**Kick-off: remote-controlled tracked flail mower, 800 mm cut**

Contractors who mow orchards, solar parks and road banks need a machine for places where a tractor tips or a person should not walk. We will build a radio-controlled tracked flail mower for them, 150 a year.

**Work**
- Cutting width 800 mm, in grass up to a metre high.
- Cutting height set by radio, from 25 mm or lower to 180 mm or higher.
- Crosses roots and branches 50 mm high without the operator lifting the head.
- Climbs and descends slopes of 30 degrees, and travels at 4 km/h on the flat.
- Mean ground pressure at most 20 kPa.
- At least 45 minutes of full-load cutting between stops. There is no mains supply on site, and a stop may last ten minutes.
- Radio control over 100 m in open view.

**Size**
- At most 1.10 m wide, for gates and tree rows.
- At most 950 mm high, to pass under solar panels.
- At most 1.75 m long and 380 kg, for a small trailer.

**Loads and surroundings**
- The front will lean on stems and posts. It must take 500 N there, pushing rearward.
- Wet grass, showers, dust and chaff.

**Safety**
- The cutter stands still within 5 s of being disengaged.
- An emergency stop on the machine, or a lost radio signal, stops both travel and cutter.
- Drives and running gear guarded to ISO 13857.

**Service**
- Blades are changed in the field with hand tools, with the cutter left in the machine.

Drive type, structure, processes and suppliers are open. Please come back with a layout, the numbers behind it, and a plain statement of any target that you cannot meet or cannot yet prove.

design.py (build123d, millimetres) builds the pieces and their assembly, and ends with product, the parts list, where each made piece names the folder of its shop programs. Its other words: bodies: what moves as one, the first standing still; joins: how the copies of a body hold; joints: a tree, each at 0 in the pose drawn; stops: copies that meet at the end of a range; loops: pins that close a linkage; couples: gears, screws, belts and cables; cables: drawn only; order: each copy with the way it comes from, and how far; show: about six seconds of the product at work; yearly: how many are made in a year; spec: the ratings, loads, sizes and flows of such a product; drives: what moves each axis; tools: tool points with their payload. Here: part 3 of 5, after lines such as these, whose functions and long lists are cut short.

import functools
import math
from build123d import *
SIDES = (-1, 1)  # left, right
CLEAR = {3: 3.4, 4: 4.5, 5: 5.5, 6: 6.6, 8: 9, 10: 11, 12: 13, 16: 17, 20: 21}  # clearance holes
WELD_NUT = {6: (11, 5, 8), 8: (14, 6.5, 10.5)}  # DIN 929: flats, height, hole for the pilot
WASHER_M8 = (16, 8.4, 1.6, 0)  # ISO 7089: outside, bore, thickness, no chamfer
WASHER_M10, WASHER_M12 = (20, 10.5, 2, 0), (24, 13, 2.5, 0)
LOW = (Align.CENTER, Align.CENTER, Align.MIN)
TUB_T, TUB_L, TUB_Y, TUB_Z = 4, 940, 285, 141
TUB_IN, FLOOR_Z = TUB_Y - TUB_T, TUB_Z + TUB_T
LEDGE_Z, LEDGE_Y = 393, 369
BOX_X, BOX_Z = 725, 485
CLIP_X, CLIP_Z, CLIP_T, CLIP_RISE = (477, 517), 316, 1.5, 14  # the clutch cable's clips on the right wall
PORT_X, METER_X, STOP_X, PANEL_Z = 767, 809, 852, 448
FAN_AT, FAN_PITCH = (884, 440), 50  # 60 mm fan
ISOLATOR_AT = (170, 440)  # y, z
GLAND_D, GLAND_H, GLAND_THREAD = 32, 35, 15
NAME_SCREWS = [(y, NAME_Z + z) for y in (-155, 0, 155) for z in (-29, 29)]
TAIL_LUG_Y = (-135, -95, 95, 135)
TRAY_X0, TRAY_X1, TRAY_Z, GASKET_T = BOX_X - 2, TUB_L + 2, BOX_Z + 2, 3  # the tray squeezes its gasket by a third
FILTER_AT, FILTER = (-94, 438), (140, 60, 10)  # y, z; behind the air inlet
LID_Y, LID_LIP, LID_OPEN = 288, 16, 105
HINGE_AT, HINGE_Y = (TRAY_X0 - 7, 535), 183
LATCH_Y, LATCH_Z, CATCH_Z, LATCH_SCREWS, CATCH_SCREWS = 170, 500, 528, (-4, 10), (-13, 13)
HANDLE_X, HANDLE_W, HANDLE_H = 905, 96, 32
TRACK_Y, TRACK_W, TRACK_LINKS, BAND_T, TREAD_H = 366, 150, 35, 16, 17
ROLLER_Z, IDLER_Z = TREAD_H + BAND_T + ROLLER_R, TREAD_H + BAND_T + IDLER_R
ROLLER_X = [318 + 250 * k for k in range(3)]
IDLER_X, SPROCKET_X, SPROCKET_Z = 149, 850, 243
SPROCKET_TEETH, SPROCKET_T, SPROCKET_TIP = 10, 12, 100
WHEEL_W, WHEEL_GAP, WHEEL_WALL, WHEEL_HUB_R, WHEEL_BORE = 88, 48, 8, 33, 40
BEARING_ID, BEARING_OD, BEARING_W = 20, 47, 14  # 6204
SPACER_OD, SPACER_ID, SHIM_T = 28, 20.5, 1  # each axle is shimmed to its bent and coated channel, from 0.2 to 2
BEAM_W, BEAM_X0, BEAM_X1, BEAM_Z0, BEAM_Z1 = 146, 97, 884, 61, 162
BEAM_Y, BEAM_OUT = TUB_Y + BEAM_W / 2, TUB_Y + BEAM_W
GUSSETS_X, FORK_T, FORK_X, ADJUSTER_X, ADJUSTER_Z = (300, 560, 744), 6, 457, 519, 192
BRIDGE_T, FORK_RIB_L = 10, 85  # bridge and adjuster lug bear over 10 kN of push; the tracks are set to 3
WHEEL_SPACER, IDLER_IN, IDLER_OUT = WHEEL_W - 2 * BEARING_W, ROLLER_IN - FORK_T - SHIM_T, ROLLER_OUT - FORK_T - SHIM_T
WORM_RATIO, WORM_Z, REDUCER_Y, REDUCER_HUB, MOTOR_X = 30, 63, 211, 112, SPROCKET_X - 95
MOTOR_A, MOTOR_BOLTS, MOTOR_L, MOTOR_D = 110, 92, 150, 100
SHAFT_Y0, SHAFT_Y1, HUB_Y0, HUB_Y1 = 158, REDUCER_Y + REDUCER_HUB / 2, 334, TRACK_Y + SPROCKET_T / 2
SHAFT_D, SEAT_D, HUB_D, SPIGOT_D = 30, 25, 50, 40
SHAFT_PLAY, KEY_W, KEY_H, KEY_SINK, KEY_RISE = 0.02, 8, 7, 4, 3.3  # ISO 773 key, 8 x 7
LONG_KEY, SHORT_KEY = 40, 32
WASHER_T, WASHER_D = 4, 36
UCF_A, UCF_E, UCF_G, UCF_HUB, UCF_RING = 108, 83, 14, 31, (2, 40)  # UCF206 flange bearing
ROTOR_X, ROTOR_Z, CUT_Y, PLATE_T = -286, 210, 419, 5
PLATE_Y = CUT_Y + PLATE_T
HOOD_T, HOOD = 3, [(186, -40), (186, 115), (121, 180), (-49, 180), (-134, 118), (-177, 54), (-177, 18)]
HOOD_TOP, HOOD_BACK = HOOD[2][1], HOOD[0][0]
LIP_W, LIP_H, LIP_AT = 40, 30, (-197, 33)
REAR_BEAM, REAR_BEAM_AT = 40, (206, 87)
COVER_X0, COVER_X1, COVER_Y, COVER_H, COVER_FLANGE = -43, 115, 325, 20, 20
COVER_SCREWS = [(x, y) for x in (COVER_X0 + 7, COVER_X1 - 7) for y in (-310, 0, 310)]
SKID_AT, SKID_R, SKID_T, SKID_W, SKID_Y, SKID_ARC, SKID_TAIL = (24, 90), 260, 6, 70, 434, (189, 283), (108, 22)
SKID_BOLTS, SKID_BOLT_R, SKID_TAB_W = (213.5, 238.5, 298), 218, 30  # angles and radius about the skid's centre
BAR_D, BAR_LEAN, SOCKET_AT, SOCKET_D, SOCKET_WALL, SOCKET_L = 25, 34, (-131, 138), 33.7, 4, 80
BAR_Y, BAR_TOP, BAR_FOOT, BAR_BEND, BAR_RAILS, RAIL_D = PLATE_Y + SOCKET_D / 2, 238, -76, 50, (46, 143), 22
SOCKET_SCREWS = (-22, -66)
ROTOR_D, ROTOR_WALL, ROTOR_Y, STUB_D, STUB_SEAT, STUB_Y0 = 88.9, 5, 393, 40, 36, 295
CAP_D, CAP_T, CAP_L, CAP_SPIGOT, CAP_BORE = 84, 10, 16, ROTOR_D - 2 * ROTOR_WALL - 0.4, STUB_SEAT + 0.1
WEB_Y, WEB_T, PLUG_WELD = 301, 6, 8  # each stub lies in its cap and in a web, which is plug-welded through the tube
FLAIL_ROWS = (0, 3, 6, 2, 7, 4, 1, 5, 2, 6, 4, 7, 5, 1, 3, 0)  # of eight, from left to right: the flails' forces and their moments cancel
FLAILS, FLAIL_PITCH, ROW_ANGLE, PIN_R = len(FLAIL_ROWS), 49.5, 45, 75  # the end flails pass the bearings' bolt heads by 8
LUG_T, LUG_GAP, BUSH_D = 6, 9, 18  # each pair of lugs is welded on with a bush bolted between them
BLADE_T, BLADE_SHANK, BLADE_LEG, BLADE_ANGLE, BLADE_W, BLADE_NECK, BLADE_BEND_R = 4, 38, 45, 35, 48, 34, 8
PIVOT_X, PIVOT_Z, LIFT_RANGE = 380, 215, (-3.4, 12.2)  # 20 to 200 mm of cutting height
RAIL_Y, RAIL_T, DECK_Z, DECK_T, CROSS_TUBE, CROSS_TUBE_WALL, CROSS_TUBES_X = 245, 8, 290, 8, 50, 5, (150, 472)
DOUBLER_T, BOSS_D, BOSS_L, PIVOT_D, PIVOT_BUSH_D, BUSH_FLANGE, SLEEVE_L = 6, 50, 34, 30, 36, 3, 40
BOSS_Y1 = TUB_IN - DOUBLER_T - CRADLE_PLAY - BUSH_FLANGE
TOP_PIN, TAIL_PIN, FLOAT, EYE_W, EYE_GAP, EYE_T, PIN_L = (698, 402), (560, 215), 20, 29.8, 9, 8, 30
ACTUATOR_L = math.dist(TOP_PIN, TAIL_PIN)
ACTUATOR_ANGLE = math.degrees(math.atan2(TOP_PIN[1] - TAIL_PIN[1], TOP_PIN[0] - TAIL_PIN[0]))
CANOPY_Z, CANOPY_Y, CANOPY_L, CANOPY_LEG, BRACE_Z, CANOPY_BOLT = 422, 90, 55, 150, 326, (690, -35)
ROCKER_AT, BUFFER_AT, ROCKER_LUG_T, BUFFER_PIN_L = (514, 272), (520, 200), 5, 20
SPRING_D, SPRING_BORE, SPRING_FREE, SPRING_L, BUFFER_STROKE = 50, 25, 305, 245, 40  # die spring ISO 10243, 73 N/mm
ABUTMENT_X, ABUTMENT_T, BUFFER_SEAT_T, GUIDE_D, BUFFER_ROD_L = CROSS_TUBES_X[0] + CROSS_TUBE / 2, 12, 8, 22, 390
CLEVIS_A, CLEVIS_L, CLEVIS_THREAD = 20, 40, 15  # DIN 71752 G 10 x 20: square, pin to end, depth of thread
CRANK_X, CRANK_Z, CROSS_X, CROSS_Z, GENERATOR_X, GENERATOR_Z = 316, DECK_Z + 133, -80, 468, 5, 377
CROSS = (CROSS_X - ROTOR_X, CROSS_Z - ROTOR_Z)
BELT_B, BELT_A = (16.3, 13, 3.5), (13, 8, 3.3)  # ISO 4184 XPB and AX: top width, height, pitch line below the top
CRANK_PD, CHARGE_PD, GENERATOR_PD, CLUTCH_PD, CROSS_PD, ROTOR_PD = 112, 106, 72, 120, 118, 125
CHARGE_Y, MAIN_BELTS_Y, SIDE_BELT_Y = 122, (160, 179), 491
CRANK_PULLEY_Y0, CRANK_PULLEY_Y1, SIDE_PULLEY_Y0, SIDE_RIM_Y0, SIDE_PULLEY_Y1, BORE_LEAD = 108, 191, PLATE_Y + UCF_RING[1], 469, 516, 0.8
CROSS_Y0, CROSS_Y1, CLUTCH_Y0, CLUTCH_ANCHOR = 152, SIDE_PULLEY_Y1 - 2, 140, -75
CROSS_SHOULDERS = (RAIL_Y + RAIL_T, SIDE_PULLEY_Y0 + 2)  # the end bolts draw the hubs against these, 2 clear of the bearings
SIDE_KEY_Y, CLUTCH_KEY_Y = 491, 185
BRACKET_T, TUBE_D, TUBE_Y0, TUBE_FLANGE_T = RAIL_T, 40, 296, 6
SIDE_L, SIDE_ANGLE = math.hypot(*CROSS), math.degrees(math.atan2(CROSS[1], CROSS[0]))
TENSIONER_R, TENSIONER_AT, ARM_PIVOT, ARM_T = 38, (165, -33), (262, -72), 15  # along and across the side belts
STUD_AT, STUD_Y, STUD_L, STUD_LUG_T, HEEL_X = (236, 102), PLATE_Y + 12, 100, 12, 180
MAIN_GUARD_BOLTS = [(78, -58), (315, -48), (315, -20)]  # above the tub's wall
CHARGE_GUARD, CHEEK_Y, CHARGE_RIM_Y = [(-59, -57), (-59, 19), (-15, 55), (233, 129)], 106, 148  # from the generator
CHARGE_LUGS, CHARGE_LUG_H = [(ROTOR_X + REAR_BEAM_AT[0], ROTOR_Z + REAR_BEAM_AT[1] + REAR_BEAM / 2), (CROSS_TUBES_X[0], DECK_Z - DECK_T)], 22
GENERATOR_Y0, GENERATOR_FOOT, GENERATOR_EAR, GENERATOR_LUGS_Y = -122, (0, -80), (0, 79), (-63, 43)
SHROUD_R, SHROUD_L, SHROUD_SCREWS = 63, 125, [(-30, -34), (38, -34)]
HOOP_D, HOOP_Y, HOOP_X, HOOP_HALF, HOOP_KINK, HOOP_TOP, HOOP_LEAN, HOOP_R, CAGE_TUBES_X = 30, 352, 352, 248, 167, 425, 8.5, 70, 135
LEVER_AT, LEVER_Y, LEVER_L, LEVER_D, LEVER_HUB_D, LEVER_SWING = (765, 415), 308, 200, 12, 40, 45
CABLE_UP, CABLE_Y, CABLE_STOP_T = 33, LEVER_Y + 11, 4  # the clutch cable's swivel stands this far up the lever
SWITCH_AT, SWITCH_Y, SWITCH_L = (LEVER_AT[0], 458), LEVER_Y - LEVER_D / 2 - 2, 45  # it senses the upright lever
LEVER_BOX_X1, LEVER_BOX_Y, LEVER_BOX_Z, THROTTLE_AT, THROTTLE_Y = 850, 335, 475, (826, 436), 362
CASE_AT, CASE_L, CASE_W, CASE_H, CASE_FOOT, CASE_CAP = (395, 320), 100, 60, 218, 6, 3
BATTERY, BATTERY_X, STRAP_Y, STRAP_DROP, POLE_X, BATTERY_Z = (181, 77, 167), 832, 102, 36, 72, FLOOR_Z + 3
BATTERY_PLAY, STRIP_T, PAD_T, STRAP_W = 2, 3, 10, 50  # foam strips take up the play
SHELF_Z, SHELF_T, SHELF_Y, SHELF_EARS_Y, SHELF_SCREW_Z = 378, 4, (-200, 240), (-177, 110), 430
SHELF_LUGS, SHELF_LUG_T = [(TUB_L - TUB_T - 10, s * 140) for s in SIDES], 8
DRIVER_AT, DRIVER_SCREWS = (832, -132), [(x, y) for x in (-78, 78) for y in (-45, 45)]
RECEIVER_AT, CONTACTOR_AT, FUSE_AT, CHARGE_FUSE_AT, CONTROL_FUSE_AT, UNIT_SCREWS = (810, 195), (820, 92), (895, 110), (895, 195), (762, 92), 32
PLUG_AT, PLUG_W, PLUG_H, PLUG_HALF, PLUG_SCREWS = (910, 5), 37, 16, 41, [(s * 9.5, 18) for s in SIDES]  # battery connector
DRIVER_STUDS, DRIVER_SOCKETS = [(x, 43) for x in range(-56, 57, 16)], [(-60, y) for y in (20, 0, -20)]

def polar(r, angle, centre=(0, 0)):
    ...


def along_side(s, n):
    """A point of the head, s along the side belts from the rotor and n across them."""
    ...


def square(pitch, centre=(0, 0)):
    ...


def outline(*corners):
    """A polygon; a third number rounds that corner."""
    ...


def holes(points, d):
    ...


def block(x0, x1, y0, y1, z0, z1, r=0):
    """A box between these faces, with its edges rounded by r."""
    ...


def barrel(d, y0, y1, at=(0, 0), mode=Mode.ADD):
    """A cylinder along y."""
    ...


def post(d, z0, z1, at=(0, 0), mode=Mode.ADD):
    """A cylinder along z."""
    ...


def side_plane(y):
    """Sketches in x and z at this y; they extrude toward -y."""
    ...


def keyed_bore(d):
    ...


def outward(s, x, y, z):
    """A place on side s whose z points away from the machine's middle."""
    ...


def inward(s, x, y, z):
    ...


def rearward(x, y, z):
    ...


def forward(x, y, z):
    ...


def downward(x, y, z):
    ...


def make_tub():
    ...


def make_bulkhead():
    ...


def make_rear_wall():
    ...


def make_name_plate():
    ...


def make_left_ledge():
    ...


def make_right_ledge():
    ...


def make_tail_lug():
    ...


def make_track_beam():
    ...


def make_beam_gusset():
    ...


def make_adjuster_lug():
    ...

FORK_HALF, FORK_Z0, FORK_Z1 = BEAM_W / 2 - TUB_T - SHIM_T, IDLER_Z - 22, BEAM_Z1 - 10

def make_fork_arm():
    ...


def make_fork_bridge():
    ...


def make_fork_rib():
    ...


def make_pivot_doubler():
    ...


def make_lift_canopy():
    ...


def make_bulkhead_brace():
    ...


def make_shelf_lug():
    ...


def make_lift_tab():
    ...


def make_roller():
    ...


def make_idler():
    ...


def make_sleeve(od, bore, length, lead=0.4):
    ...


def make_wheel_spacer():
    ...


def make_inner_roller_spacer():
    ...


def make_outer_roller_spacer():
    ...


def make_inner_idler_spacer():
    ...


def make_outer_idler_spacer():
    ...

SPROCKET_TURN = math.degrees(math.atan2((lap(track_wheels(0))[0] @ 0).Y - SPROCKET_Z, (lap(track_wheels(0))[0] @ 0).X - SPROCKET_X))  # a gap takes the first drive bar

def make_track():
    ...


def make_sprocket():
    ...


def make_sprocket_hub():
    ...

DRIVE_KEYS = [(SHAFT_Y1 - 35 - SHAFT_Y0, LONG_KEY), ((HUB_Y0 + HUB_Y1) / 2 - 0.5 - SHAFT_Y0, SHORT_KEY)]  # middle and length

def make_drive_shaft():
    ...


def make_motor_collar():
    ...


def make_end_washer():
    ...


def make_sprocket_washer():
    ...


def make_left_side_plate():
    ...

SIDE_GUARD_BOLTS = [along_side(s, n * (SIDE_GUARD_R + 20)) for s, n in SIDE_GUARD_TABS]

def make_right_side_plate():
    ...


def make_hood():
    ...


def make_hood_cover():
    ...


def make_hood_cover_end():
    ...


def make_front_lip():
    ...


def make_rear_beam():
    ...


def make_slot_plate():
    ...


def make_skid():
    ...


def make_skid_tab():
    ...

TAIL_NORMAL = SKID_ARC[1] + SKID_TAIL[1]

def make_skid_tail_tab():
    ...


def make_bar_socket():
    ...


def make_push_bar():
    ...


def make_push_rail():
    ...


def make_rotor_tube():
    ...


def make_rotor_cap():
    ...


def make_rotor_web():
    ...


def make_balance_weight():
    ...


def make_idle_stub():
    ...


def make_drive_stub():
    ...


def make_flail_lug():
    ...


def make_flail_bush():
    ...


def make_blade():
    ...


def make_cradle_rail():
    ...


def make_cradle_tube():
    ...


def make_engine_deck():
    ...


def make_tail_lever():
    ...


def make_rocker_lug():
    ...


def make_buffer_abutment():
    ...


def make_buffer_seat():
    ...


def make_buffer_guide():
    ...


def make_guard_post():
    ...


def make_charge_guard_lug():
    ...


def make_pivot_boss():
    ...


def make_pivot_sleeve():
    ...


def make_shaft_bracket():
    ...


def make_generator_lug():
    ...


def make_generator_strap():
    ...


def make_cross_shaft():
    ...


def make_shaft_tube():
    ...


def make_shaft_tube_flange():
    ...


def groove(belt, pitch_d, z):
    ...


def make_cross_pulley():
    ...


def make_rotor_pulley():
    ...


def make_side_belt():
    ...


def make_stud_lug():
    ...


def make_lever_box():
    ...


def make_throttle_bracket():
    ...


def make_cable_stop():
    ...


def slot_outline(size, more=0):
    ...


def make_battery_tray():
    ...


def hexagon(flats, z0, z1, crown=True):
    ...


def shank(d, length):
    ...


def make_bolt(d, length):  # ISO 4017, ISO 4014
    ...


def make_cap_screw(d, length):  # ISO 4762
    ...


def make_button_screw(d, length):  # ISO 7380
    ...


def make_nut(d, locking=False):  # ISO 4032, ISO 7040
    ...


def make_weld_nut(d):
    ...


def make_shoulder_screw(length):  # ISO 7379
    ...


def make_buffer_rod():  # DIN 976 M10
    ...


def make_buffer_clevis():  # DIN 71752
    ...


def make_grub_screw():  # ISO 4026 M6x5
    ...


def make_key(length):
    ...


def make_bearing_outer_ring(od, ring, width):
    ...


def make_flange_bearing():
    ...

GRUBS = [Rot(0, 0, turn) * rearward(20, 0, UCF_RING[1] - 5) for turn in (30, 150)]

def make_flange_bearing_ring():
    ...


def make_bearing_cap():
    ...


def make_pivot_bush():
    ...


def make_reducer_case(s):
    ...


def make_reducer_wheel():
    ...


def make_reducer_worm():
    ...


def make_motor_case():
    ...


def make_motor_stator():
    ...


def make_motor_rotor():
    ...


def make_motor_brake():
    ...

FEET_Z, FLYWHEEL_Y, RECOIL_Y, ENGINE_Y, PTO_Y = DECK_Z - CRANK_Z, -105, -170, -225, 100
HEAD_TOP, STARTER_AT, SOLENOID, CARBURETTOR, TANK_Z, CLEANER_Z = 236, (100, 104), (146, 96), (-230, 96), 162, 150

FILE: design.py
def make_silencer():
    with BuildPart() as silencer:
        with BuildSketch(side_plane(174)):
            add(outline((-252, CLEANER_Z, 8), (-105, CLEANER_Z, 8), (-100, 250, 8), (-118, 272, 10), (-240, 272, 10), (-258, 250, 8)))
        extrude(amount=155)
        chamfer(silencer.faces().filter_by(Axis.Y).edges(), 5)
        with Locations(*[(-250, y, 262) for y in range(34, 165, 10)]):  # slots of the heat shield
            Box(10, 4, 18, rotation=(0, 39, 0), mode=Mode.SUBTRACT)
        with BuildSketch(Plane.YZ.offset(-250)):
            add(outline((50, 162, 6), (160, 162, 6), (160, 240, 6), (70, 240, 6), (36, 215, 6)))
            holes([(100, 208)], 52)
            with Locations((100, 208)):
                Circle(13)
        extrude(amount=-12, mode=Mode.SUBTRACT)
        with Locations(rearward(-262, 100, 208)):  # outlet
            Cylinder(13, 50, align=LOW, mode=Mode.SUBTRACT)
        barrel(30, 16, 19, (-205, 200))
        with Locations(*[outward(-1, x, -19, z) for x, z in ((-232, 178), (-226, 250), (-124, 178))]):  # the shield's screws
            add(hexagon(8, 0, 3.5, False))
    return silencer.part


def make_fuel_tank():
    with BuildPart() as tank:
        add(block(-80, 134, -172, 100, TANK_Z, 272, 22))
        with BuildSketch(Plane.XY.offset(203)):  # rolled seam
            with Locations((27, -36)):
                RectangleRounded(228, 286, 28)
        extrude(amount=6)
        post(44, 270, 282, (70, -122))  # filler and cap
        post(70, 280, 302, (70, -122))
        with Locations((70, -122, 280)):
            with PolarLocations(38, 10):
                Cylinder(6, 22, align=LOW, mode=Mode.SUBTRACT)
        post(52, 270, 288, (5, -60))  # vapour valve and gauge
        post(30, 288, 296, (5, -60))
    return tank.part


def make_starter_motor():
    with BuildPart() as starter:
        barrel(68, FLYWHEEL_Y, 50, STARTER_AT)
        fillet(starter.edges().group_by(Axis.Y)[-1], 6)
        barrel(36, FLYWHEEL_Y + 10, -20, SOLENOID)
    return starter.part

# ---------------------------------------------------------------- bought: generator, clutch, actuator
def make_generator_case():
    with BuildPart() as case:
        barrel(110, GENERATOR_Y0 + 6, 96)
        chamfer(case.edges().filter_by(GeomType.CIRCLE), 5)
        with BuildSketch(side_plane(GENERATOR_LUGS_Y[1] - 3)):
            with Locations((0, GENERATOR_FOOT[1] + 18)):
                SlotCenterToCenter(36, 28, 90)
            holes([GENERATOR_FOOT], 10.3)
        extrude(amount=GENERATOR_LUGS_Y[1] - GENERATOR_LUGS_Y[0] - 6.5)
        with BuildSketch(side_plane(25)):
            add(outline((-20, 46), (20, 46), (12, GENERATOR_EAR[1] + 12, 10), (-12, GENERATOR_EAR[1] + 12, 10)))
            holes([GENERATOR_EAR], 8)
        extrude(amount=12)
        for at in SHROUD_SCREWS:
            barrel(14, GENERATOR_Y0, GENERATOR_Y0 + 20, at)
            barrel(6, GENERATOR_Y0, GENERATOR_Y0 + 14, at, Mode.SUBTRACT)
        barrel(71, -80, 60, mode=Mode.SUBTRACT)
        barrel(17.1, -105, 96, mode=Mode.SUBTRACT)
    return case.part


def make_generator_rotor():
    with BuildPart() as rotor:
        post(17, -100, CHARGE_Y)
        post(70, -75, 55)
        post(GENERATOR_PD + 2 * BELT_A[2], CHARGE_Y - 11, CHARGE_Y + 11)
        revolve(Plane.XZ * outline(*groove(BELT_A, GENERATOR_PD, CHARGE_Y)), axis=Axis.Z, mode=Mode.SUBTRACT)
    return rotor.part


CLUTCH_FACE, CLUTCH_LINING, CLUTCH_BACK = CROSS_Y0 - 2, 194, 204


def make_clutch_cover():
    with BuildPart() as cover:
        revolve(Plane.XZ * outline((19, CLUTCH_Y0), (30, CLUTCH_Y0), (33, CLUTCH_Y0 + 3), (56, CLUTCH_Y0 + 3), (58, CLUTCH_Y0 + 1), (67.5, CLUTCH_Y0 + 1, 2), (67.5, CLUTCH_FACE - 2), (19, CLUTCH_FACE - 2)), axis=Axis.Z)
        with PolarLocations(25, 4, 45):
            Cylinder(2, CLUTCH_Y0 + 4, align=LOW, mode=Mode.SUBTRACT)
    return cover.part


def make_clutch_pulley():
    with BuildPart() as drum:  # it runs free on the hub; its bearings are not drawn
        post(CLUTCH_PD + 2 * BELT_B[2], CLUTCH_FACE - 2, CLUTCH_LINING)
        for y in MAIN_BELTS_Y:
            revolve(Plane.XZ * outline(*groove(BELT_B, CLUTCH_PD, y)), axis=Axis.Z, mode=Mode.SUBTRACT)
        post(40.1, 0, CLUTCH_LINING, mode=Mode.SUBTRACT)
    return drum.part


def make_clutch_hub():
    with BuildPart() as hub:  # the arm's ramp presses its plate on the pulley; springs draw it back on the brake in the ramp's housing
        post(40, CLUTCH_FACE, CROSS_SHOULDERS[0])
        post(CLUTCH_PD - 4, CLUTCH_LINING, CLUTCH_BACK)
        extrude(keyed_bore(SEAT_D), amount=CROSS_SHOULDERS[0], mode=Mode.SUBTRACT)
    return hub.part


CLUTCH_ARM_ANGLE, CLUTCH_ARM_Y, CLUTCH_STOP_X = -101, CLUTCH_BACK + 6, 58
CLUTCH_ARM = polar(66, CLUTCH_ARM_ANGLE)


def make_clutch_arm():
    with BuildPart() as arm:
        with BuildSketch(side_plane(CLUTCH_BACK + 11)):
            Circle(40)
            with Locations(polar(40, CLUTCH_ARM_ANGLE)):
                SlotCenterToCenter(52, 16, CLUTCH_ARM_ANGLE)
            holes([(0, 0)], 40.2)
            holes([CLUTCH_ARM], 6)
        extrude(amount=10)
    return arm.part


def make_clutch_ramp():
    with BuildPart() as ramp:
        barrel(84, CLUTCH_BACK + 11.1, RAIL_Y)
        with BuildSketch(side_plane(RAIL_Y)):
            with Locations((0, CLUTCH_ANCHOR + 20)):
                SlotCenterToCenter(40, 20, 90)
            holes([(0, CLUTCH_ANCHOR)], 8)
        extrude(amount=12)
        z = CLUTCH_ARM[1]
        add(block(8, CLUTCH_STOP_X, RAIL_Y - 12, RAIL_Y - 4, z - 7, z + 7))  # the cable's sheath ends at this finger
        add(block(CLUTCH_STOP_X - 6, CLUTCH_STOP_X, CLUTCH_ARM_Y - 8, RAIL_Y - 4, z - 7, z + 7))
        with Locations(rearward(CLUTCH_STOP_X, CLUTCH_ARM_Y, z)):
            Cylinder(3.3, 14, mode=Mode.SUBTRACT)
        barrel(40.2, 0, RAIL_Y, mode=Mode.SUBTRACT)
    return ramp.part


def make_actuator_housing():
    with BuildPart() as housing:
        with BuildSketch(Plane.XY.offset(22)):
            with Locations((-23, 0)):
                SlotCenterToCenter(46, 52)
        extrude(amount=45)
        fillet(housing.edges().filter_by(Plane.XY), 2.5)
        add(block(-EYE_W / 2, EYE_W / 2, -EYE_W / 2, EYE_W / 2, 0, 24))
        barrel(EYE_W, -EYE_W / 2, EYE_W / 2)
        post(38, 67, 172)
        post(42, 67, 150, (-46, 0))  # motor
        post(25.3, 40, 172, mode=Mode.SUBTRACT)
        barrel(10.2, -20, 20, mode=Mode.SUBTRACT)
        add(block(-20, 20, -EYE_GAP / 2, EYE_GAP / 2, -20, 20), mode=Mode.SUBTRACT)
    return housing.part


def make_actuator_rod():
    with BuildPart() as rod:
        post(25, ACTUATOR_L - 165, ACTUATOR_L - 40)
        add(block(-12, 12, -EYE_W / 2, EYE_W / 2, ACTUATOR_L - 48, ACTUATOR_L + 12, 2))
        barrel(10.2, -20, 20, (0, ACTUATOR_L), Mode.SUBTRACT)
        add(block(-20, 20, -EYE_GAP / 2, EYE_GAP / 2, ACTUATOR_L - 42, ACTUATOR_L + 20), mode=Mode.SUBTRACT)
    return rod.part


# ---------------------------------------------------------------- bought: fittings
def make_hinge_leaf():
    with BuildPart() as leaf:
        add(block(0, 7, -20, 20, -20, 0))
        barrel(8, -20, 20)
        with Locations(Rot(0, -LID_OPEN, 0)):  # the open lid rests here
            add(block(-4, 1, -20, 20, 0, 14))
        barrel(8.6, -8, 8, mode=Mode.SUBTRACT)
        barrel(4, -8, 8)
    return leaf.part


def make_hinge_flap():
    with BuildPart() as flap:
        barrel(8, -7.8, 7.8)
        add(block(1, 4, -7.8, 7.8, 0, 16))
        barrel(4.1, -8, 8, mode=Mode.SUBTRACT)
    return flap.part


LATCH_PIN, LATCH_OPEN = (9, 3), 90


def make_latch_base():
    with BuildPart() as base:
        add(block(0, 2, -7, 7, -10, 15))
        for s in SIDES:
            add(block(0, LATCH_PIN[0] + 3, s * 5, s * 7, LATCH_PIN[1] - 3, LATCH_PIN[1] + 3))
            add(block(0, LATCH_PIN[0] + 8, s * 5, s * 9, -6, LATCH_PIN[1] - 4))  # the open lever lies here
            add(block(0, 4, s * 5, s * 7, -6, 3))
        barrel(2.5, -9, 9, LATCH_PIN)
        with Locations(*[rearward(0, 0, z) for z in LATCH_SCREWS]):
            Cylinder(CLEAR[3] / 2, 2, align=LOW, mode=Mode.SUBTRACT)
    return base.part


def make_latch_lever():
    with BuildPart() as lever:
        with BuildSketch(side_plane(8.6), side_plane(-7.1)):
            with Locations((LATCH_PIN[0], LATCH_PIN[1] + 15)):
                SlotCenterToCenter(30, 8, 90)
            holes([LATCH_PIN], 2.6)
        extrude(amount=1.5)
        add(block(4.5, LATCH_PIN[0], -8.6, 8.6, 33, 36))
        add(block(11.5, 13, -8.6, 8.6, 15, 25))
    return lever.part


def make_latch_catch():
    with BuildPart() as catch:
        add(block(3, 4.5, -17, 17, 22, 34))
        add(block(3, LATCH_PIN[0], -4, 4, 28, 33))
        with Locations(*[rearward(3, y, CATCH_Z - LATCH_Z) for y in CATCH_SCREWS]):
            Cylinder(CLEAR[3] / 2, 2, align=LOW, mode=Mode.SUBTRACT)
    return catch.part


def make_handle():
    y = HANDLE_W / 2
    with BuildPart() as handle:
        with BuildLine() as path:
            FilletPolyline((0, -y, 0), (0, -y, HANDLE_H), (0, y, HANDLE_H), (0, y, 0), radius=10)
        with BuildSketch():
            with Locations((0, -y)):
                Circle(4)
        sweep(path=path.line)
        for s in SIDES:
            post(4, 0, 10, (0, s * y), Mode.SUBTRACT)
    return handle.part


def make_lever_knob():
    with BuildPart() as knob:
        revolve(Plane.XZ * outline((0, 0), (9.5, 0), (12, 28), (15, 31), (15, 44, 3), (0, 44)), axis=Axis.Z)
        post(10, 0, 18, mode=Mode.SUBTRACT)
    return knob.part


def make_cable_adjuster():
    with BuildPart() as adjuster:
        add(hexagon(10, 0, 8))
        shank(8, 30)
        post(5.4, -30, 8, mode=Mode.SUBTRACT)
    return adjuster.part


def make_throttle_body():
    with BuildPart() as body:
        post(44, 0, 10)
        post(12, 10, 19)
        post(18, 19, 22)
        post(6, 0, 9, mode=Mode.SUBTRACT)
    return body.part


def make_throttle_lever():
    with BuildPart() as lever:
        post(38, 10, 19)
        add(block(-4, 4, -45, -10, 11, 18))
        add(block(-7, 7, -72, -42, 8, 22, 4))
        post(12.1, 10, 19, mode=Mode.SUBTRACT)
    return lever.part


def make_cable_swivel():
    with BuildPart() as swivel:  # its clamp screw is not drawn
        add(hexagon(9, 0, 10, False))
        shank(6, 7)
        with Locations(rearward(0, 0, CABLE_Y - LEVER_Y - LEVER_D / 2)):
            Cylinder(1.5, 12, mode=Mode.SUBTRACT)
    return swivel.part


def make_cable_clip():
    with BuildPart() as clip:
        with BuildSketch(Plane.YZ):
            with Locations((-4.5, CLIP_RISE)):
                Circle(4.5)
            add(outline((0, -9), (0, CLIP_RISE), (-CLIP_T, CLIP_RISE), (-CLIP_T, -9)))
            holes([(-4.5, CLIP_RISE)], 5.2)
        extrude(amount=8, both=True)
        barrel(8.4, -CLIP_T, 0, mode=Mode.SUBTRACT)
    return clip.part


def make_tray_gasket():
    with BuildPart() as gasket:
        add(block(BOX_X, TUB_L, -TUB_Y, TUB_Y, -GASKET_T, 0))
        add(block(BOX_X + TUB_T, TUB_L - TUB_T, -TUB_IN, TUB_IN, -GASKET_T, 0), mode=Mode.SUBTRACT)
    return gasket.part


def make_filter_mat():
    return block(0, FILTER[2], -FILTER[0] / 2, FILTER[0] / 2, -FILTER[1] / 2, FILTER[1] / 2)


def make_edge_guard(size):
    with BuildPart() as guard:
        for z in (-1.5, SHELF_T):
            extrude(Pos(0, 0, z) * slot_outline(size, 1.2), amount=1.5)
        extrude(slot_outline(size), amount=SHELF_T)
        extrude(slot_outline(size, -1.5), amount=2 * SHELF_T, both=True, mode=Mode.SUBTRACT)
    return guard.part


def make_cable_gland():
    with BuildPart() as gland:  # its seal, with a hole for each lead, is not drawn
        add(hexagon(36, 0, 6))
        add(hexagon(36, 12, 27))
        post(GLAND_D, -GLAND_THREAD, GLAND_H)
        fillet(gland.edges().group_by(Axis.Z)[-1], 4)
        post(21.8, -GLAND_THREAD, GLAND_H, mode=Mode.SUBTRACT)
    return gland.part


def make_gland_nut():
    with BuildPart() as nut:
        add(hexagon(41, 0, 7))
        post(GLAND_D, 0, 7, mode=Mode.SUBTRACT)
    return nut.part


def make_battery_pad():
    return block(-STRAP_W / 2, STRAP_W / 2, -70, 70, -PAD_T, 0)


def make_battery_strip():
    return block(-10, 10, -STRAP_W / 2, STRAP_W / 2, 0, STRIP_T)


# ---------------------------------------------------------------- bought: electrics
STOP_COLLAR, STOP_BARREL, STOP_RISE, STOP_DEEP = (29.5, 11), (22, 13), 39, 47  # diameter and length; before and behind the panel's face


def make_stop_button_body():
    with BuildPart() as body:
        post(STOP_COLLAR[0], 0, STOP_COLLAR[1])
        fillet(body.edges().group_by(Axis.Z)[-1], 1.2)
        post(STOP_BARREL[0], -STOP_BARREL[1], 0)
        post(18.3, 5, STOP_COLLAR[1], mode=Mode.SUBTRACT)  # the head's stem slides here
    return body.part


def make_stop_button_head():
    with BuildPart() as head:
        post(40, STOP_RISE - 19, STOP_RISE)
        fillet(head.edges().group_by(Axis.Z)[-1], 9.5)
        fillet(head.edges().group_by(Axis.Z)[0], 1.5)
        post(18, STOP_COLLAR[1] - 0.8, STOP_RISE - 3)
    return head.part


def make_stop_button_nut():
    with BuildPart() as nut:
        post(29, -8, -2)
        with PolarLocations(14.5, 12):
            Cylinder(1.45, 2 * STOP_BARREL[1], mode=Mode.SUBTRACT)
        post(STOP_BARREL[0], -STOP_BARREL[1], 0, mode=Mode.SUBTRACT)
    return nut.part


def make_stop_button_contacts():
    top = -STOP_BARREL[1]
    with BuildPart() as contacts:
        with BuildSketch(Plane.XY.offset(top)):  # coupling on the body's end
            RectangleRounded(STOP_COLLAR[0], STOP_COLLAR[0], 2)
        extrude(amount=-6)
        for s in SIDES:  # two blocks, each with two sunk terminal screws
            add(block(s * 0.15, s * 9.85, -19, 19, -STOP_DEEP, top - 6))
            for y in (-14, 14):
                post(6.5, -STOP_DEEP, 3 - STOP_DEEP, (s * 5, y), Mode.SUBTRACT)
                post(5.5, 1 - STOP_DEEP, 3 - STOP_DEEP, (s * 5, y))
    return contacts.part


def make_battery():
    length, width, height = BATTERY
    with BuildPart() as battery:
        add(block(-length / 2, length / 2, -width / 2, width / 2, 0, height, 4))
        for s in SIDES:
            post(14, height, height + 8, (s * POLE_X, 0))
    return battery.part


def panel_unit(collar, rise, d, depth):
    """What every panel part has: a collar in front and a threaded barrel behind."""
    with BuildPart() as unit:
        post(collar, 0, rise)
        fillet(unit.edges().group_by(Axis.Z)[-1], 1.5)
        post(d, -depth, 0)
    return unit.part


def make_panel_nut(d):
    with BuildPart() as nut:
        add(hexagon(d + 5, -TUB_T - 5, -TUB_T, False))
        post(d, -10, 0, mode=Mode.SUBTRACT)
    return nut.part


def make_charging_port():
    with BuildPart() as port:
        add(panel_unit(24, 4, 19, 18))
        add(block(-14, 14, -14, 14, 4, 14, 3))  # dust cap
    return port.part


def make_voltage_display():
    with BuildPart() as meter:
        add(panel_unit(36, 5, 28, 28))
        add(block(-12, 12, -6, 6, 4, 5), mode=Mode.SUBTRACT)
    return meter.part


def make_isolator_key():
    with BuildPart() as key:
        add(panel_unit(30, 8, 22, 36))
        add(block(-18, 18, -4, 4, 8, 26, 2))
    return key.part


def make_isolator_contacts():
    with BuildPart() as contacts:
        post(42, -52, -20)
        post(22, -36, -20, mode=Mode.SUBTRACT)
    return contacts.part


def make_fan():
    with BuildPart() as fan:
        with BuildSketch():
            RectangleRounded(60, 60, 4)
            holes([(0, 0)], 57)
            holes(square(FAN_PITCH), CLEAR[4])
        extrude(amount=25)
        post(26, 2, 25)
        with Locations((0, 0, 24)):
            Box(58, 4, 2)
        with PolarLocations(19, 7):
            with Locations((0, 0, 12)):
                Box(16, 1.2, 18, rotation=(35, 0, 0))
    return fan.part


def make_motor_driver():
    with BuildPart() as driver:
        with BuildSketch():
            RectangleRounded(170, 104, 5)
            holes(DRIVER_SCREWS, CLEAR[4])
        extrude(amount=4)
        add(block(-68, 68, -52, 52, 2, 36, 2))
        with Locations(*[(x, -8, 42) for x in range(-48, 61, 12)]):  # fins
            Box(2, 84, 12)
        for at in DRIVER_STUDS:  # six phases and the supply
            post(8, 36, 44, at)
        for at in DRIVER_SOCKETS:  # sensors and brake of each motor, and the control signals
            post(12, 36, 42, at)
    return driver.part


def make_motor_plug():
    with BuildPart() as plug:
        add(block(-23, 23, -6, 6, 0, 12, 1))
        for x in (-16, 0, 16):
            post(8, 0, 8, (x, 0), Mode.SUBTRACT)
    return plug.part


def make_battery_socket():
    with BuildPart() as socket:
        add(block(-PLUG_W / 2, PLUG_W / 2, -7, PLUG_HALF, 0, PLUG_H, 1.5))
        add(block(-16, 16, -7, 8, 2, PLUG_H - 2), mode=Mode.SUBTRACT)
        for at in PLUG_SCREWS:
            post(CLEAR[3], 0, PLUG_H, at, Mode.SUBTRACT)
    return socket.part


def make_battery_plug():
    with BuildPart() as plug:
        add(block(-PLUG_W / 2, PLUG_W / 2, -PLUG_HALF, -7, 0, PLUG_H, 1.5))
        add(block(-16, 16, -8, 8, 2, PLUG_H - 2))
    return plug.part


def make_clutch_switch():
    with BuildPart() as switch:
        shank(12, SWITCH_L)
    return switch.part


def make_clutch_switch_nut():
    with BuildPart() as nut:
        add(hexagon(17, 0, 4))
        post(12, 0, 4, mode=Mode.SUBTRACT)
    return nut.part


def footed_unit(length, width, height):
    with BuildPart() as unit:
        with BuildSketch():
            RectangleRounded(20, 2 * UNIT_SCREWS + 12, 5)
            holes([(0, s * UNIT_SCREWS) for s in SIDES], CLEAR[4])
        extrude(amount=4)
        add(block(-length / 2, length / 2, -width / 2, width / 2, 0, height, 2))
    return unit.part


def make_receiver():
    return footed_unit(36, 50, 18)


def make_terminal_unit(length, height):
    with BuildPart() as unit:
        add(footed_unit(length, 44, height))
        for s in SIDES:
            post(8, height, height + 12, (s * (length / 2 - 10), 0))
    return unit.part


def make_regulator():
    with BuildPart() as regulator:
        add(block(-36, 36, CASE_W / 2 - 26, CASE_W / 2 - 2, 48, 152, 2))
        with Locations(*[(x, CASE_W / 2 - 33, 100) for x in range(-32, 33, 8)]):
            Box(2, 14, 96)
        for z in (60, 140):
            barrel(5, CASE_W / 2 - 14, CASE_W / 2, (0, z), Mode.SUBTRACT)
    return regulator.part


def make_beacon_base():
    with BuildPart() as base:
        revolve(Plane.XZ * outline((0, 0), (44, 0), (49, 18), (49, 24), (0, 24)), axis=Axis.Z)
        for s in SIDES:
            post(6, 0, 12, (s * 30, 0), Mode.SUBTRACT)
    return base.part


def make_beacon_lens():
    with BuildPart() as lens:
        revolve(Plane.XZ * outline((42, 24), (45, 24), (43, 80, 12), (0, 80), (0, 77), (40, 77, 9)), axis=Axis.Z)
        for z in (46, 51):  # ribs
            revolve(Plane.XZ * outline((43, z - 2), (45.5, z - 1), (45.5, z + 1), (43, z + 2)), axis=Axis.Z)
        revolve(Plane.XZ * outline((44, 24), (49, 24), (49, 18), (52, 18), (52, 28, 1.5), (44, 28)), axis=Axis.Z)  # the flange that grips the base
        with PolarLocations(51, 12):
            with Locations((0, 0, 22)):
                Box(5, 18, 3, mode=Mode.SUBTRACT)
    return lens.part


def make_aerial():
    with BuildPart() as aerial:
        revolve(Plane.XZ * outline((0, 0), (26, 0), (26, 9, 2), (9, 12), (5, 26), (3.5, 28), (3.5, 70), (5, 72), (5, 82, 2), (0, 82)), axis=Axis.Z)
    return aerial.part


# ---------------------------------------------------------------- places
HEAD = Pos(ROTOR_X, 0, ROTOR_Z)
ROTOR = outward(1, ROTOR_X, 0, ROTOR_Z)
FLAIL_PINS = [ROTOR * Rot(0, 0, 90 - row * ROW_ANGLE) * Pos(PIN_R, 0, (k - (FLAILS - 1) / 2) * FLAIL_PITCH) * Rot(180 * (k >= FLAILS / 2), 0, 0)
              for k, row in enumerate(FLAIL_ROWS)]  # the bolts' heads face the middle, so that each draws out with the rotor in place
BAR = HEAD * Location((SOCKET_AT[0], 0, SOCKET_AT[1]), (0, -BAR_LEAN, 0))
SIDE = HEAD * Rot(0, -SIDE_ANGLE, 0)
CRANK, CROSS_SHAFT, GENERATOR = Pos(CRANK_X, 0, CRANK_Z), Pos(CROSS_X, 0, CROSS_Z), Pos(GENERATOR_X, 0, GENERATOR_Z)
ACTUATOR = Location((TOP_PIN[0], 0, TOP_PIN[1]), (0, -90 - ACTUATOR_ANGLE, 0)) * Rot(0, 0, 180)
WHEELS = [(s, x, z) for s in SIDES for x, z in [(IDLER_X, IDLER_Z), *[(x, ROLLER_Z) for x in ROLLER_X]]]
ROLLERS, IDLERS = [w for w in WHEELS if w[2] == ROLLER_Z], [w for w in WHEELS if w[2] == IDLER_Z]
WHEEL_Y0, WHEEL_Y1 = TRACK_Y - WHEEL_W / 2, TRACK_Y + WHEEL_W / 2
WHEEL_BEARINGS = [outward(s, x, y, z) for s, x, z in WHEELS for y in (WHEEL_Y0, WHEEL_Y1 - BEARING_W)]
UNITS = [(-1, SPROCKET_X, TUB_Y, SPROCKET_Z), (1, SPROCKET_X, TUB_Y, SPROCKET_Z), (-1, ROTOR_X, PLATE_Y, ROTOR_Z), (1, ROTOR_X, PLATE_Y, ROTOR_Z), (1, CROSS_X, RAIL_Y + BRACKET_T, CROSS_Z), (1, CROSS_X, PLATE_Y, CROSS_Z)]
BEARING_UNITS = [outward(*unit) * Rot(0, 0, 90 + 90 * unit[0]) for unit in UNITS]  # grease nipples up
MOTORS = [forward(MOTOR_X, s * REDUCER_Y, SPROCKET_Z + WORM_Z) * Rot(0, 0, -90 * s) for s in SIDES]  # glands inward
DRIVE_SHAFTS = [outward(s, SPROCKET_X, SHAFT_Y0, SPROCKET_Z) for s in SIDES]
SKID_PLACES = [(s, a, *polar(SKID_BOLT_R, a, (ROTOR_X + SKID_AT[0], ROTOR_Z + SKID_AT[1]))) for s in SIDES for a in SKID_BOLTS]
HOOP_FEET = [(HOOP_X + k * HOOP_HALF, s * HOOP_Y) for s in SIDES for k in SIDES]
LATCHES = [Pos(TRAY_X1, s * LATCH_Y, LATCH_Z) for s in SIDES]
HINGES = [Pos(HINGE_AT[0], s * HINGE_Y, HINGE_AT[1]) for s in SIDES]
STOP, PORT, METER = (outward(-1, x, TUB_Y, PANEL_Z) for x in (STOP_X, PORT_X, METER_X))
ISOLATOR, THROTTLE, CASE = forward(BOX_X, *ISOLATOR_AT), outward(1, THROTTLE_AT[0], THROTTLE_Y, THROTTLE_AT[1]), Pos(*CASE_AT, LEDGE_Z + CASE_FOOT)
TENSIONER, FLAIL_Y = along_side(*TENSIONER_AT), LUG_GAP / 2 + LUG_T
ACTUATOR_PINS = [outward(1, x, EYE_W / 2 - PIN_L, z) for x, z in (TOP_PIN, TAIL_PIN)]
BUFFER_PINS = [outward(1, x, half - BUFFER_PIN_L, z) for (x, z), half in ((ROCKER_AT, EYE_GAP / 2 + ROCKER_LUG_T), (BUFFER_AT, CLEVIS_A / 2 - 0.1))]
SPRING_X, CLEVIS_X = ABUTMENT_X + ABUTMENT_T, BUFFER_AT[0] - CLEVIS_L
SEAT_X = SPRING_X + SPRING_L
SHIMS = [inward(s, x, BEAM_OUT - TUB_T, z) for s, x, z in WHEELS] + [outward(s, x, y, z) for s, x, z in IDLERS for y in (TUB_Y + TUB_T, WHEEL_Y1 + IDLER_OUT)]
CABLE_STOP = Pos(BOX_X, CABLE_Y, LEVER_AT[1] + CABLE_UP)
STANDING = Rot(90, 0, 0)  # stands a piece that is drawn in x and y upright


def on_head(at, y):
    return HEAD * outward(1, at[0], y, at[1])


def in_keyway(d, z):
    return rearward(d / 2 - KEY_SINK, 0, z)


def on_buffer(x, way=rearward):
    return way(x, 0, BUFFER_AT[1])


def each(make, places, *sizes):
    piece = make(*sizes)
    return [place * piece for place in places]


def corners(unit, z, flip=0):
    return [unit * Pos(x, y, z) * Rot(flip, 0, 0) for x, y in square(UCF_E)]


if __name__ == "__main__":
    assembly = Compound(children=[
        Location() * make_tub(),  # Tub-1
        Pos(BOX_X, 0, 0) * make_bulkhead(),  # Bulkhead-1
        Pos(TUB_L - TUB_T, 0, 0) * make_rear_wall(),  # Rear wall-1
        Pos(0, 0, LEDGE_Z - TUB_T) * make_left_ledge(),  # Left ledge-1
        Pos(0, 0, LEDGE_Z - TUB_T) * make_right_ledge(),  # Right ledge-1
        *each(make_tail_lug, [Pos(TUB_L, y, TUB_Z) for y in TAIL_LUG_Y]),  # Tail lug
        *each(make_track_beam, [Pos(0, s * BEAM_Y, 0) for s in SIDES]),  # Track beam
        *each(make_beam_gusset, [Pos(x, s * TUB_Y, BEAM_Z1) * Rot(0, 0, 90 - 90 * s) for s in SIDES for x in GUSSETS_X]),  # Beam gusset
        *each(make_adjuster_lug, [Pos(ADJUSTER_X, s * BEAM_Y, ADJUSTER_Z) for s in SIDES]),  # Adjuster lug
        *each(make_pivot_doubler, [inward(s, PIVOT_X, TUB_IN, PIVOT_Z) for s in SIDES]),  # Pivot doubler
        Pos(BOX_X, 0, CANOPY_Z) * make_lift_canopy(),  # Lift canopy-1
        Pos(TOP_PIN[0], 0, TOP_PIN[1]) * make_lift_tab(),  # Lift tab-1
        *each(make_bulkhead_brace, [Pos(BOX_X + TUB_T, s * (CANOPY_Y - TUB_T / 2), FLOOR_Z) for s in SIDES]),  # Bulkhead brace
        *each(make_shelf_lug, [Pos(x, y, SHELF_Z - SHELF_T) for x, y in SHELF_LUGS]),  # Shelf lug
        Location() * make_lever_box(),  # Lever box-1
        Pos(BOX_X, 0, LEVER_AT[1] + CABLE_UP) * make_cable_stop(),  # Cable stop-1
        Pos(BATTERY_X, 0, FLOOR_Z) * make_battery_tray(),  # Battery tray-1
        Pos(THROTTLE_AT[0], 0, THROTTLE_AT[1]) * make_throttle_bracket(),  # Throttle bracket-1
        Pos(TUB_L, 0, 0) * make_name_plate(),  # Name plate-1
        *each(make_button_screw, [rearward(TUB_L + 2, y, z) for y, z in NAME_SCREWS], 4, 6),  # Name plate screw
        downward(*CANOPY_BOLT, CANOPY_Z - TUB_T) * make_bolt(10, 20),  # Canopy bolt-1
        Pos(*CANOPY_BOLT, CANOPY_Z) * make_nut(10, True),  # Canopy nut-1
        Pos(SPROCKET_X, -REDUCER_Y, SPROCKET_Z) * make_reducer_case(-1),  # Left reducer case-1
        Pos(SPROCKET_X, REDUCER_Y, SPROCKET_Z) * make_reducer_case(1),  # Right reducer case-1
        *each(make_reducer_wheel, [outward(s, SPROCKET_X, REDUCER_Y, SPROCKET_Z) for s in SIDES]),  # Reducer wheel
        *each(make_reducer_worm, MOTORS),  # Reducer worm
        *each(make_motor_case, MOTORS),  # Motor case
        *each(make_motor_stator, MOTORS),  # Motor stator
        *each(make_motor_rotor, MOTORS),  # Motor rotor
        *each(make_motor_brake, MOTORS),  # Motor brake
        *each(make_cap_screw, [motor * Pos(x, y, 12) for motor in MOTORS for x, y in square(MOTOR_BOLTS)], 8, 25),  # Motor screw
        *each(make_motor_collar, [Pos(BOX_X, s * REDUCER_Y, SPROCKET_Z + WORM_Z) * Rot(turn, 0, 0) for s in SIDES for turn in (0, 180)]),  # Motor collar
        *each(make_drive_shaft, DRIVE_SHAFTS),  # Drive shaft
        *each(make_key, [*[shaft * in_keyway(SEAT_D, DRIVE_KEYS[0][0]) for shaft in DRIVE_SHAFTS], on_head((0, 0), 0) * in_keyway(SHAFT_D, SIDE_KEY_Y),
                         *[on_head(CROSS, 0) * in_keyway(SEAT_D, y) for y in (CLUTCH_KEY_Y, SIDE_KEY_Y)], outward(1, CRANK_X, 0, CRANK_Z) * in_keyway(SEAT_D, 140)], LONG_KEY),  # Long key
        *each(make_key, [shaft * in_keyway(SEAT_D, DRIVE_KEYS[1][0]) for shaft in DRIVE_SHAFTS], SHORT_KEY),  # Short key
        *each(make_end_washer, ends := [*[inward(s, SPROCKET_X, REDUCER_Y - REDUCER_HUB / 2, SPROCKET_Z) for s in SIDES], on_head((0, 0), SIDE_PULLEY_Y1),
                                        inward(1, CROSS_X, CLUTCH_FACE, CROSS_Z), on_head(CROSS, SIDE_PULLEY_Y1), outward(1, CRANK_X, CRANK_PULLEY_Y1, CRANK_Z)]),  # End washer
        *each(make_bolt, [end * Pos(0, 0, WASHER_T) for end in ends], 8, 25),  # End bolt
        *each(make_flange_bearing, BEARING_UNITS),  # Flange bearing
        *each(make_flange_bearing_ring, BEARING_UNITS),  # Flange bearing ring
        *each(make_grub_screw, [unit * grub for unit in BEARING_UNITS for grub in GRUBS]),  # Grub screw
        *each(make_sleeve, seats := [place for unit in BEARING_UNITS[:2] for place in corners(unit, UCF_G)], *WASHER_M10),  # Reducer washer
        *each(make_bolt, [seat * Pos(0, 0, WASHER_M10[2]) for seat in seats], 10, 35),  # Reducer bolt
        *each(make_sprocket_hub, [outward(s, SPROCKET_X, HUB_Y0, SPROCKET_Z) for s in SIDES]),  # Sprocket hub

        *each(make_sprocket, [outward(s, SPROCKET_X, HUB_Y1 - SPROCKET_T, SPROCKET_Z) * Rot(0, 0, -s * SPROCKET_TURN) for s in SIDES]),  # Sprocket
        *each(make_sprocket_washer, [outward(s, SPROCKET_X, HUB_Y1, SPROCKET_Z) for s in SIDES]),  # Sprocket washer
        *each(make_bolt, [outward(s, SPROCKET_X, HUB_Y1 + WASHER_T, SPROCKET_Z) for s in SIDES], 12, 25),  # Sprocket bolt
        *each(make_roller, [outward(s, x, TRACK_Y, z) for s, x, z in ROLLERS]),  # Roller
        *each(make_idler, [outward(s, x, TRACK_Y, z) for s, x, z in IDLERS]),  # Idler
        *each(make_bearing_outer_ring, WHEEL_BEARINGS, BEARING_OD, 28.6, BEARING_W),  # Wheel bearing outer ring
        *each(make_sleeve, WHEEL_BEARINGS, 28.6, BEARING_ID, BEARING_W, 0),  # Wheel bearing inner ring
        *each(make_wheel_spacer, [outward(s, x, WHEEL_Y0 + BEARING_W, z) for s, x, z in WHEELS]),  # Wheel spacer
        *each(make_inner_roller_spacer, [inward(s, x, WHEEL_Y0, z) for s, x, z in ROLLERS]),  # Inner roller spacer
        *each(make_outer_roller_spacer, [outward(s, x, WHEEL_Y1, z) for s, x, z in ROLLERS]),  # Outer roller spacer
        *each(make_inner_idler_spacer, [inward(s, x, WHEEL_Y0, z) for s, x, z in IDLERS]),  # Inner idler spacer
        *each(make_outer_idler_spacer, [outward(s, x, WHEEL_Y1, z) for s, x, z in IDLERS]),  # Outer idler spacer
        *each(make_sleeve, SHIMS, SPACER_OD, BEARING_ID, SHIM_T, 0),  # Axle shim
        *each(make_bolt, [outward(s, x, BEAM_OUT, z) for s, x, z in WHEELS], 20, 180),  # Axle bolt
        *each(make_nut, [inward(s, x, TUB_Y, z) for s, x, z in WHEELS], 20, True),  # Axle nut
        *each(make_fork_bridge, [Pos(0, s * BEAM_Y, 0) for s in SIDES]),  # Fork bridge
        *each(make_fork_arm, [Pos(0, s * BEAM_Y + k * (FORK_HALF - FORK_T / 2), 0) for s in SIDES for k in SIDES]),  # Fork arm
        *each(make_fork_rib, [Pos(FORK_X - BRIDGE_T, s * BEAM_Y, 0) for s in SIDES]),  # Fork rib
        *each(make_bolt, [rearward(ADJUSTER_X + BRIDGE_T, s * BEAM_Y, ADJUSTER_Z) for s in SIDES], 16, 160),  # Adjuster bolt
        *each(make_nut, [place for s in SIDES for place in (forward(ADJUSTER_X, s * BEAM_Y, ADJUSTER_Z), rearward(FORK_X, s * BEAM_Y, ADJUSTER_Z), forward(FORK_X - BRIDGE_T, s * BEAM_Y, ADJUSTER_Z))], 16),  # Adjuster nut
        *each(make_track, [Pos(0, s * TRACK_Y, 0) for s in SIDES]),  # Track
        HEAD * make_hood(),  # Hood-1
        HEAD * Pos(0, -CUT_Y - PLATE_T / 2, 0) * make_left_side_plate(),  # Left side plate-1
        HEAD * Pos(0, CUT_Y + PLATE_T / 2, 0) * make_right_side_plate(),  # Right side plate-1
        HEAD * Pos(LIP_AT[0], 0, LIP_AT[1]) * make_front_lip(),  # Front lip-1
        HEAD * Pos(REAR_BEAM_AT[0], 0, REAR_BEAM_AT[1]) * make_rear_beam(),  # Rear beam-1
        *each(make_bar_socket, [BAR * Pos(0, s * BAR_Y, 0) for s in SIDES]),  # Bar socket
        *each(make_weld_nut, [BAR * rearward(SOCKET_D / 2, s * BAR_Y, z) for s in SIDES for z in SOCKET_SCREWS], 8),  # Socket nut
        *each(make_weld_nut, [HEAD * inward(1, x, CUT_Y, z) for x, z in SIDE_GUARD_BOLTS], 8),  # Guard nut
        *each(make_weld_nut, [HEAD * downward(x, y, HOOD_TOP - HOOD_T) for x, y in COVER_SCREWS], 6),  # Cover nut
        HEAD * Pos(STUD_AT[0], STUD_Y, STUD_AT[1]) * make_stud_lug(),  # Stud lug-1
        *each(make_cradle_rail, [Pos(0, s * (RAIL_Y + RAIL_T / 2), 0) for s in SIDES]),  # Cradle rail
        *each(make_cradle_tube, [Pos(x, 0, DECK_Z - DECK_T - CROSS_TUBE / 2) for x in CROSS_TUBES_X]),  # Cradle tube
        Pos(CRANK_X, 0, DECK_Z) * make_engine_deck(),  # Engine deck-1
        *each(make_rocker_lug, [Pos(ROCKER_AT[0], s * (EYE_GAP + ROCKER_LUG_T) / 2, ROCKER_AT[1]) for s in SIDES]),  # Rocker lug
        Pos(ABUTMENT_X, 0, BUFFER_AT[1]) * make_buffer_abutment(),  # Buffer abutment-1
        Pos(CROSS_X + MAIN_GUARD_BOLTS[1][0], RAIL_Y + RAIL_T / 2, DECK_Z) * make_guard_post(),  # Guard post-1
        *each(make_charge_guard_lug, [Pos(x, CHEEK_Y, z) for x, z in CHARGE_LUGS]),  # Charge guard lug
        *each(make_pivot_boss, [inward(s, PIVOT_X, BOSS_Y1, PIVOT_Z) for s in SIDES]),  # Pivot boss
        CROSS_SHAFT * Pos(0, RAIL_Y + BRACKET_T / 2, 0) * make_shaft_bracket(),  # Shaft bracket-1
        *each(make_generator_lug, [GENERATOR * Pos(GENERATOR_FOOT[0], y, GENERATOR_FOOT[1]) for y in GENERATOR_LUGS_Y]),  # Generator lug
        GENERATOR * Pos(0, 10, 0) * make_generator_strap(),  # Generator strap-1
        *each(make_pivot_bush, [outward(s, PIVOT_X, BOSS_Y1, PIVOT_Z) for s in SIDES]),  # Pivot bush
        *each(make_pivot_sleeve, [inward(s, PIVOT_X, TUB_IN - DOUBLER_T, PIVOT_Z) for s in SIDES]),  # Pivot sleeve
        *each(make_sleeve, [inward(s, PIVOT_X, TUB_IN - DOUBLER_T - SLEEVE_L, PIVOT_Z) for s in SIDES], 37, 21, 3, 0),  # Pivot washer
        *each(make_bolt, [outward(s, PIVOT_X, TUB_Y, PIVOT_Z) for s in SIDES], 20, 80),  # Pivot bolt
        *each(make_nut, [inward(s, PIVOT_X, TUB_IN - DOUBLER_T - SLEEVE_L - 3, PIVOT_Z) for s in SIDES], 20, True),  # Pivot nut
        ACTUATOR * make_actuator_housing(),  # Actuator housing-1
        ACTUATOR * make_actuator_rod(),  # Actuator rod-1
        *each(make_shoulder_screw, ACTUATOR_PINS, PIN_L),  # Actuator pin
        *each(make_sleeve, [pin * downward(0, 0, 0) for pin in ACTUATOR_PINS], *WASHER_M8),  # Actuator pin washer
        *each(make_nut, [pin * downward(0, 0, -WASHER_M8[2]) for pin in ACTUATOR_PINS], 8, True),  # Actuator pin nut
        Pos(TAIL_PIN[0], 0, TAIL_PIN[1]) * make_tail_lever(),  # Tail lever-1
        *each(make_shoulder_screw, BUFFER_PINS, BUFFER_PIN_L),  # Buffer pin
        *each(make_sleeve, [pin * downward(0, 0, 0) for pin in BUFFER_PINS], *WASHER_M8),  # Buffer pin washer
        *each(make_nut, [pin * downward(0, 0, -WASHER_M8[2]) for pin in BUFFER_PINS], 8, True),  # Buffer pin nut
        on_buffer(BUFFER_AT[0], forward) * make_buffer_clevis(),  # Buffer clevis-1
        on_buffer(CLEVIS_X + CLEVIS_THREAD) * make_buffer_rod(),  # Buffer rod-1
        *each(make_nut, [on_buffer(CLEVIS_X, forward), on_buffer(SEAT_X + BUFFER_SEAT_T)], 10),  # Buffer nut
        on_buffer(SEAT_X) * make_buffer_seat(),  # Buffer seat-1
        on_buffer(SEAT_X, forward) * make_buffer_guide(),  # Buffer guide-1
        on_buffer(SPRING_X) * make_sleeve(SPRING_D, SPRING_BORE, SPRING_L, 0),  # Buffer spring-1
        on_buffer(ABUTMENT_X, forward) * make_sleeve(*WASHER_M10),  # Buffer washer-1
        on_buffer(ABUTMENT_X - WASHER_M10[2], forward) * make_nut(10, True),  # Buffer lock nut-1
        ROTOR * make_rotor_tube(),  # Rotor tube-1
        outward(-1, ROTOR_X, STUB_Y0, ROTOR_Z) * make_idle_stub(),  # Idle stub-1
        outward(1, ROTOR_X, STUB_Y0, ROTOR_Z) * make_drive_stub(),  # Drive stub-1
        *each(make_rotor_cap, [inward(s, ROTOR_X, ROTOR_Y + CAP_T, ROTOR_Z) for s in SIDES]),  # Rotor cap
        *each(make_rotor_web, [outward(s, ROTOR_X, WEB_Y, ROTOR_Z) for s in SIDES]),  # Rotor web
        *each(make_balance_weight, [outward(s, ROTOR_X, ROTOR_Y + CAP_T, ROTOR_Z) * Rot(0, 0, turn) for s in SIDES for turn in (0, 180)]),  # Balance weight
        *each(make_flail_lug, [pin * Pos(0, 0, s * (LUG_GAP + LUG_T) / 2) for pin in FLAIL_PINS for s in SIDES]),  # Flail lug
        *each(make_flail_bush, [pin * Pos(0, 0, -LUG_GAP / 2) for pin in FLAIL_PINS]),  # Flail bush
        *each(make_blade, [pin * Rot(flip, 0, 0) * Pos(BLADE_SHANK, 0, 0.1) * Rot(0, -BLADE_ANGLE, 0) for pin in FLAIL_PINS for flip in (0, 180)]),  # Blade
        *each(make_bolt, [pin * Pos(0, 0, FLAIL_Y) for pin in FLAIL_PINS], 12, 40),  # Flail bolt
        *each(make_nut, [pin * downward(0, 0, -FLAIL_Y) for pin in FLAIL_PINS], 12, True),  # Flail nut
        *each(make_slot_plate, [HEAD * Pos(0, s * (CUT_Y - 1.5), 0) for s in SIDES]),  # Slot plate
        *each(make_bolt, [place for unit, back in zip(BEARING_UNITS[2:], (PLATE_T + 3, PLATE_T + 3, BRACKET_T, PLATE_T + TUBE_FLANGE_T)) for place in corners(unit, -back, 180)], 10, 40),  # Bearing bolt
        *each(make_sleeve, feet := [place for unit in BEARING_UNITS[2:] for place in corners(unit, UCF_G)], *WASHER_M10),  # Bearing washer
        *each(make_nut, [foot * Pos(0, 0, WASHER_M10[2]) for foot in feet], 10, True),  # Bearing nut
        BEARING_UNITS[2] * make_bearing_cap(),  # Bearing cap-1
        *each(make_skid, [HEAD * Pos(SKID_AT[0], s * SKID_Y, SKID_AT[1]) for s in SIDES]),  # Skid
        *each(make_skid_tab, [outward(s, x, PLATE_Y, z) * Rot(0, 0, -s * a) for s, a, x, z in SKID_PLACES if a < SKID_ARC[1]]),  # Skid tab
        *each(make_skid_tail_tab, [outward(s, x, PLATE_Y, z) * Rot(0, 0, -s * TAIL_NORMAL) for s, a, x, z in SKID_PLACES if a > SKID_ARC[1]]),  # Skid tail tab
        *each(make_bolt, [inward(s, x, CUT_Y, z) for s, a, x, z in SKID_PLACES], 12, 30),  # Skid bolt
        *each(make_sleeve, tabs := [outward(s, x, PLATE_Y + SKID_T, z) for s, a, x, z in SKID_PLACES], *WASHER_M12),  # Skid washer
        *each(make_nut, [tab * Pos(0, 0, WASHER_M12[2]) for tab in tabs], 12, True),  # Skid nut
        HEAD * Pos(0, 0, HOOD_TOP) * make_hood_cover(),  # Hood cover-1
        *each(make_hood_cover_end, [HEAD * Pos(0, s * (COVER_Y + 1), HOOD_TOP) for s in SIDES]),  # Hood cover end
        *each(make_cap_screw, [HEAD * Pos(x, y, HOOD_TOP + 2) for x, y in COVER_SCREWS], 6, 10),  # Cover screw
        BAR * make_push_bar(),  # Push bar-1
        *each(make_push_rail, [BAR * Pos(0, 0, z) * Rot(0, 0, 90) for z in BAR_RAILS]),  # Push rail
        *each(make_bolt, [BAR * rearward(BAR_D / 2 + 30, s * BAR_Y, z) for s in SIDES for z in SOCKET_SCREWS], 8, 30),  # Clamp bolt
        *each(make_nut, [BAR * rearward(SOCKET_D / 2 + WELD_NUT[8][1], s * BAR_Y, z) for s in SIDES for z in SOCKET_SCREWS], 8),  # Clamp nut
        on_head(CROSS, CROSS_Y0) * make_cross_shaft(),  # Cross shaft-1
        on_head(CROSS, TUBE_Y0) * make_shaft_tube(),  # Shaft tube-1
        on_head(CROSS, CUT_Y - TUBE_FLANGE_T) * make_shaft_tube_flange(),  # Shaft tube flange-1
        on_head(CROSS, 0) * make_clutch_pulley(),  # Clutch pulley-1
        on_head(CROSS, 0) * make_clutch_hub(),  # Clutch hub-1
        on_head(CROSS, 0) * make_clutch_cover(),  # Clutch cover-1
        CROSS_SHAFT * make_clutch_arm(),  # Clutch arm-1
        CROSS_SHAFT * make_clutch_ramp(),  # Clutch ramp-1
        outward(1, CROSS_X, RAIL_Y + BRACKET_T, CROSS_Z + CLUTCH_ANCHOR) * make_bolt(8, 20),  # Clutch bolt-1
        on_head(CROSS, CROSS_SHOULDERS[1]) * make_cross_pulley(),  # Cross pulley-1
        on_head((0, 0), SIDE_PULLEY_Y0) * make_rotor_pulley(),  # Rotor pulley-1
        HEAD * Pos(0, SIDE_BELT_Y, 0) * STANDING * make_side_belt(),  # Side belt-1
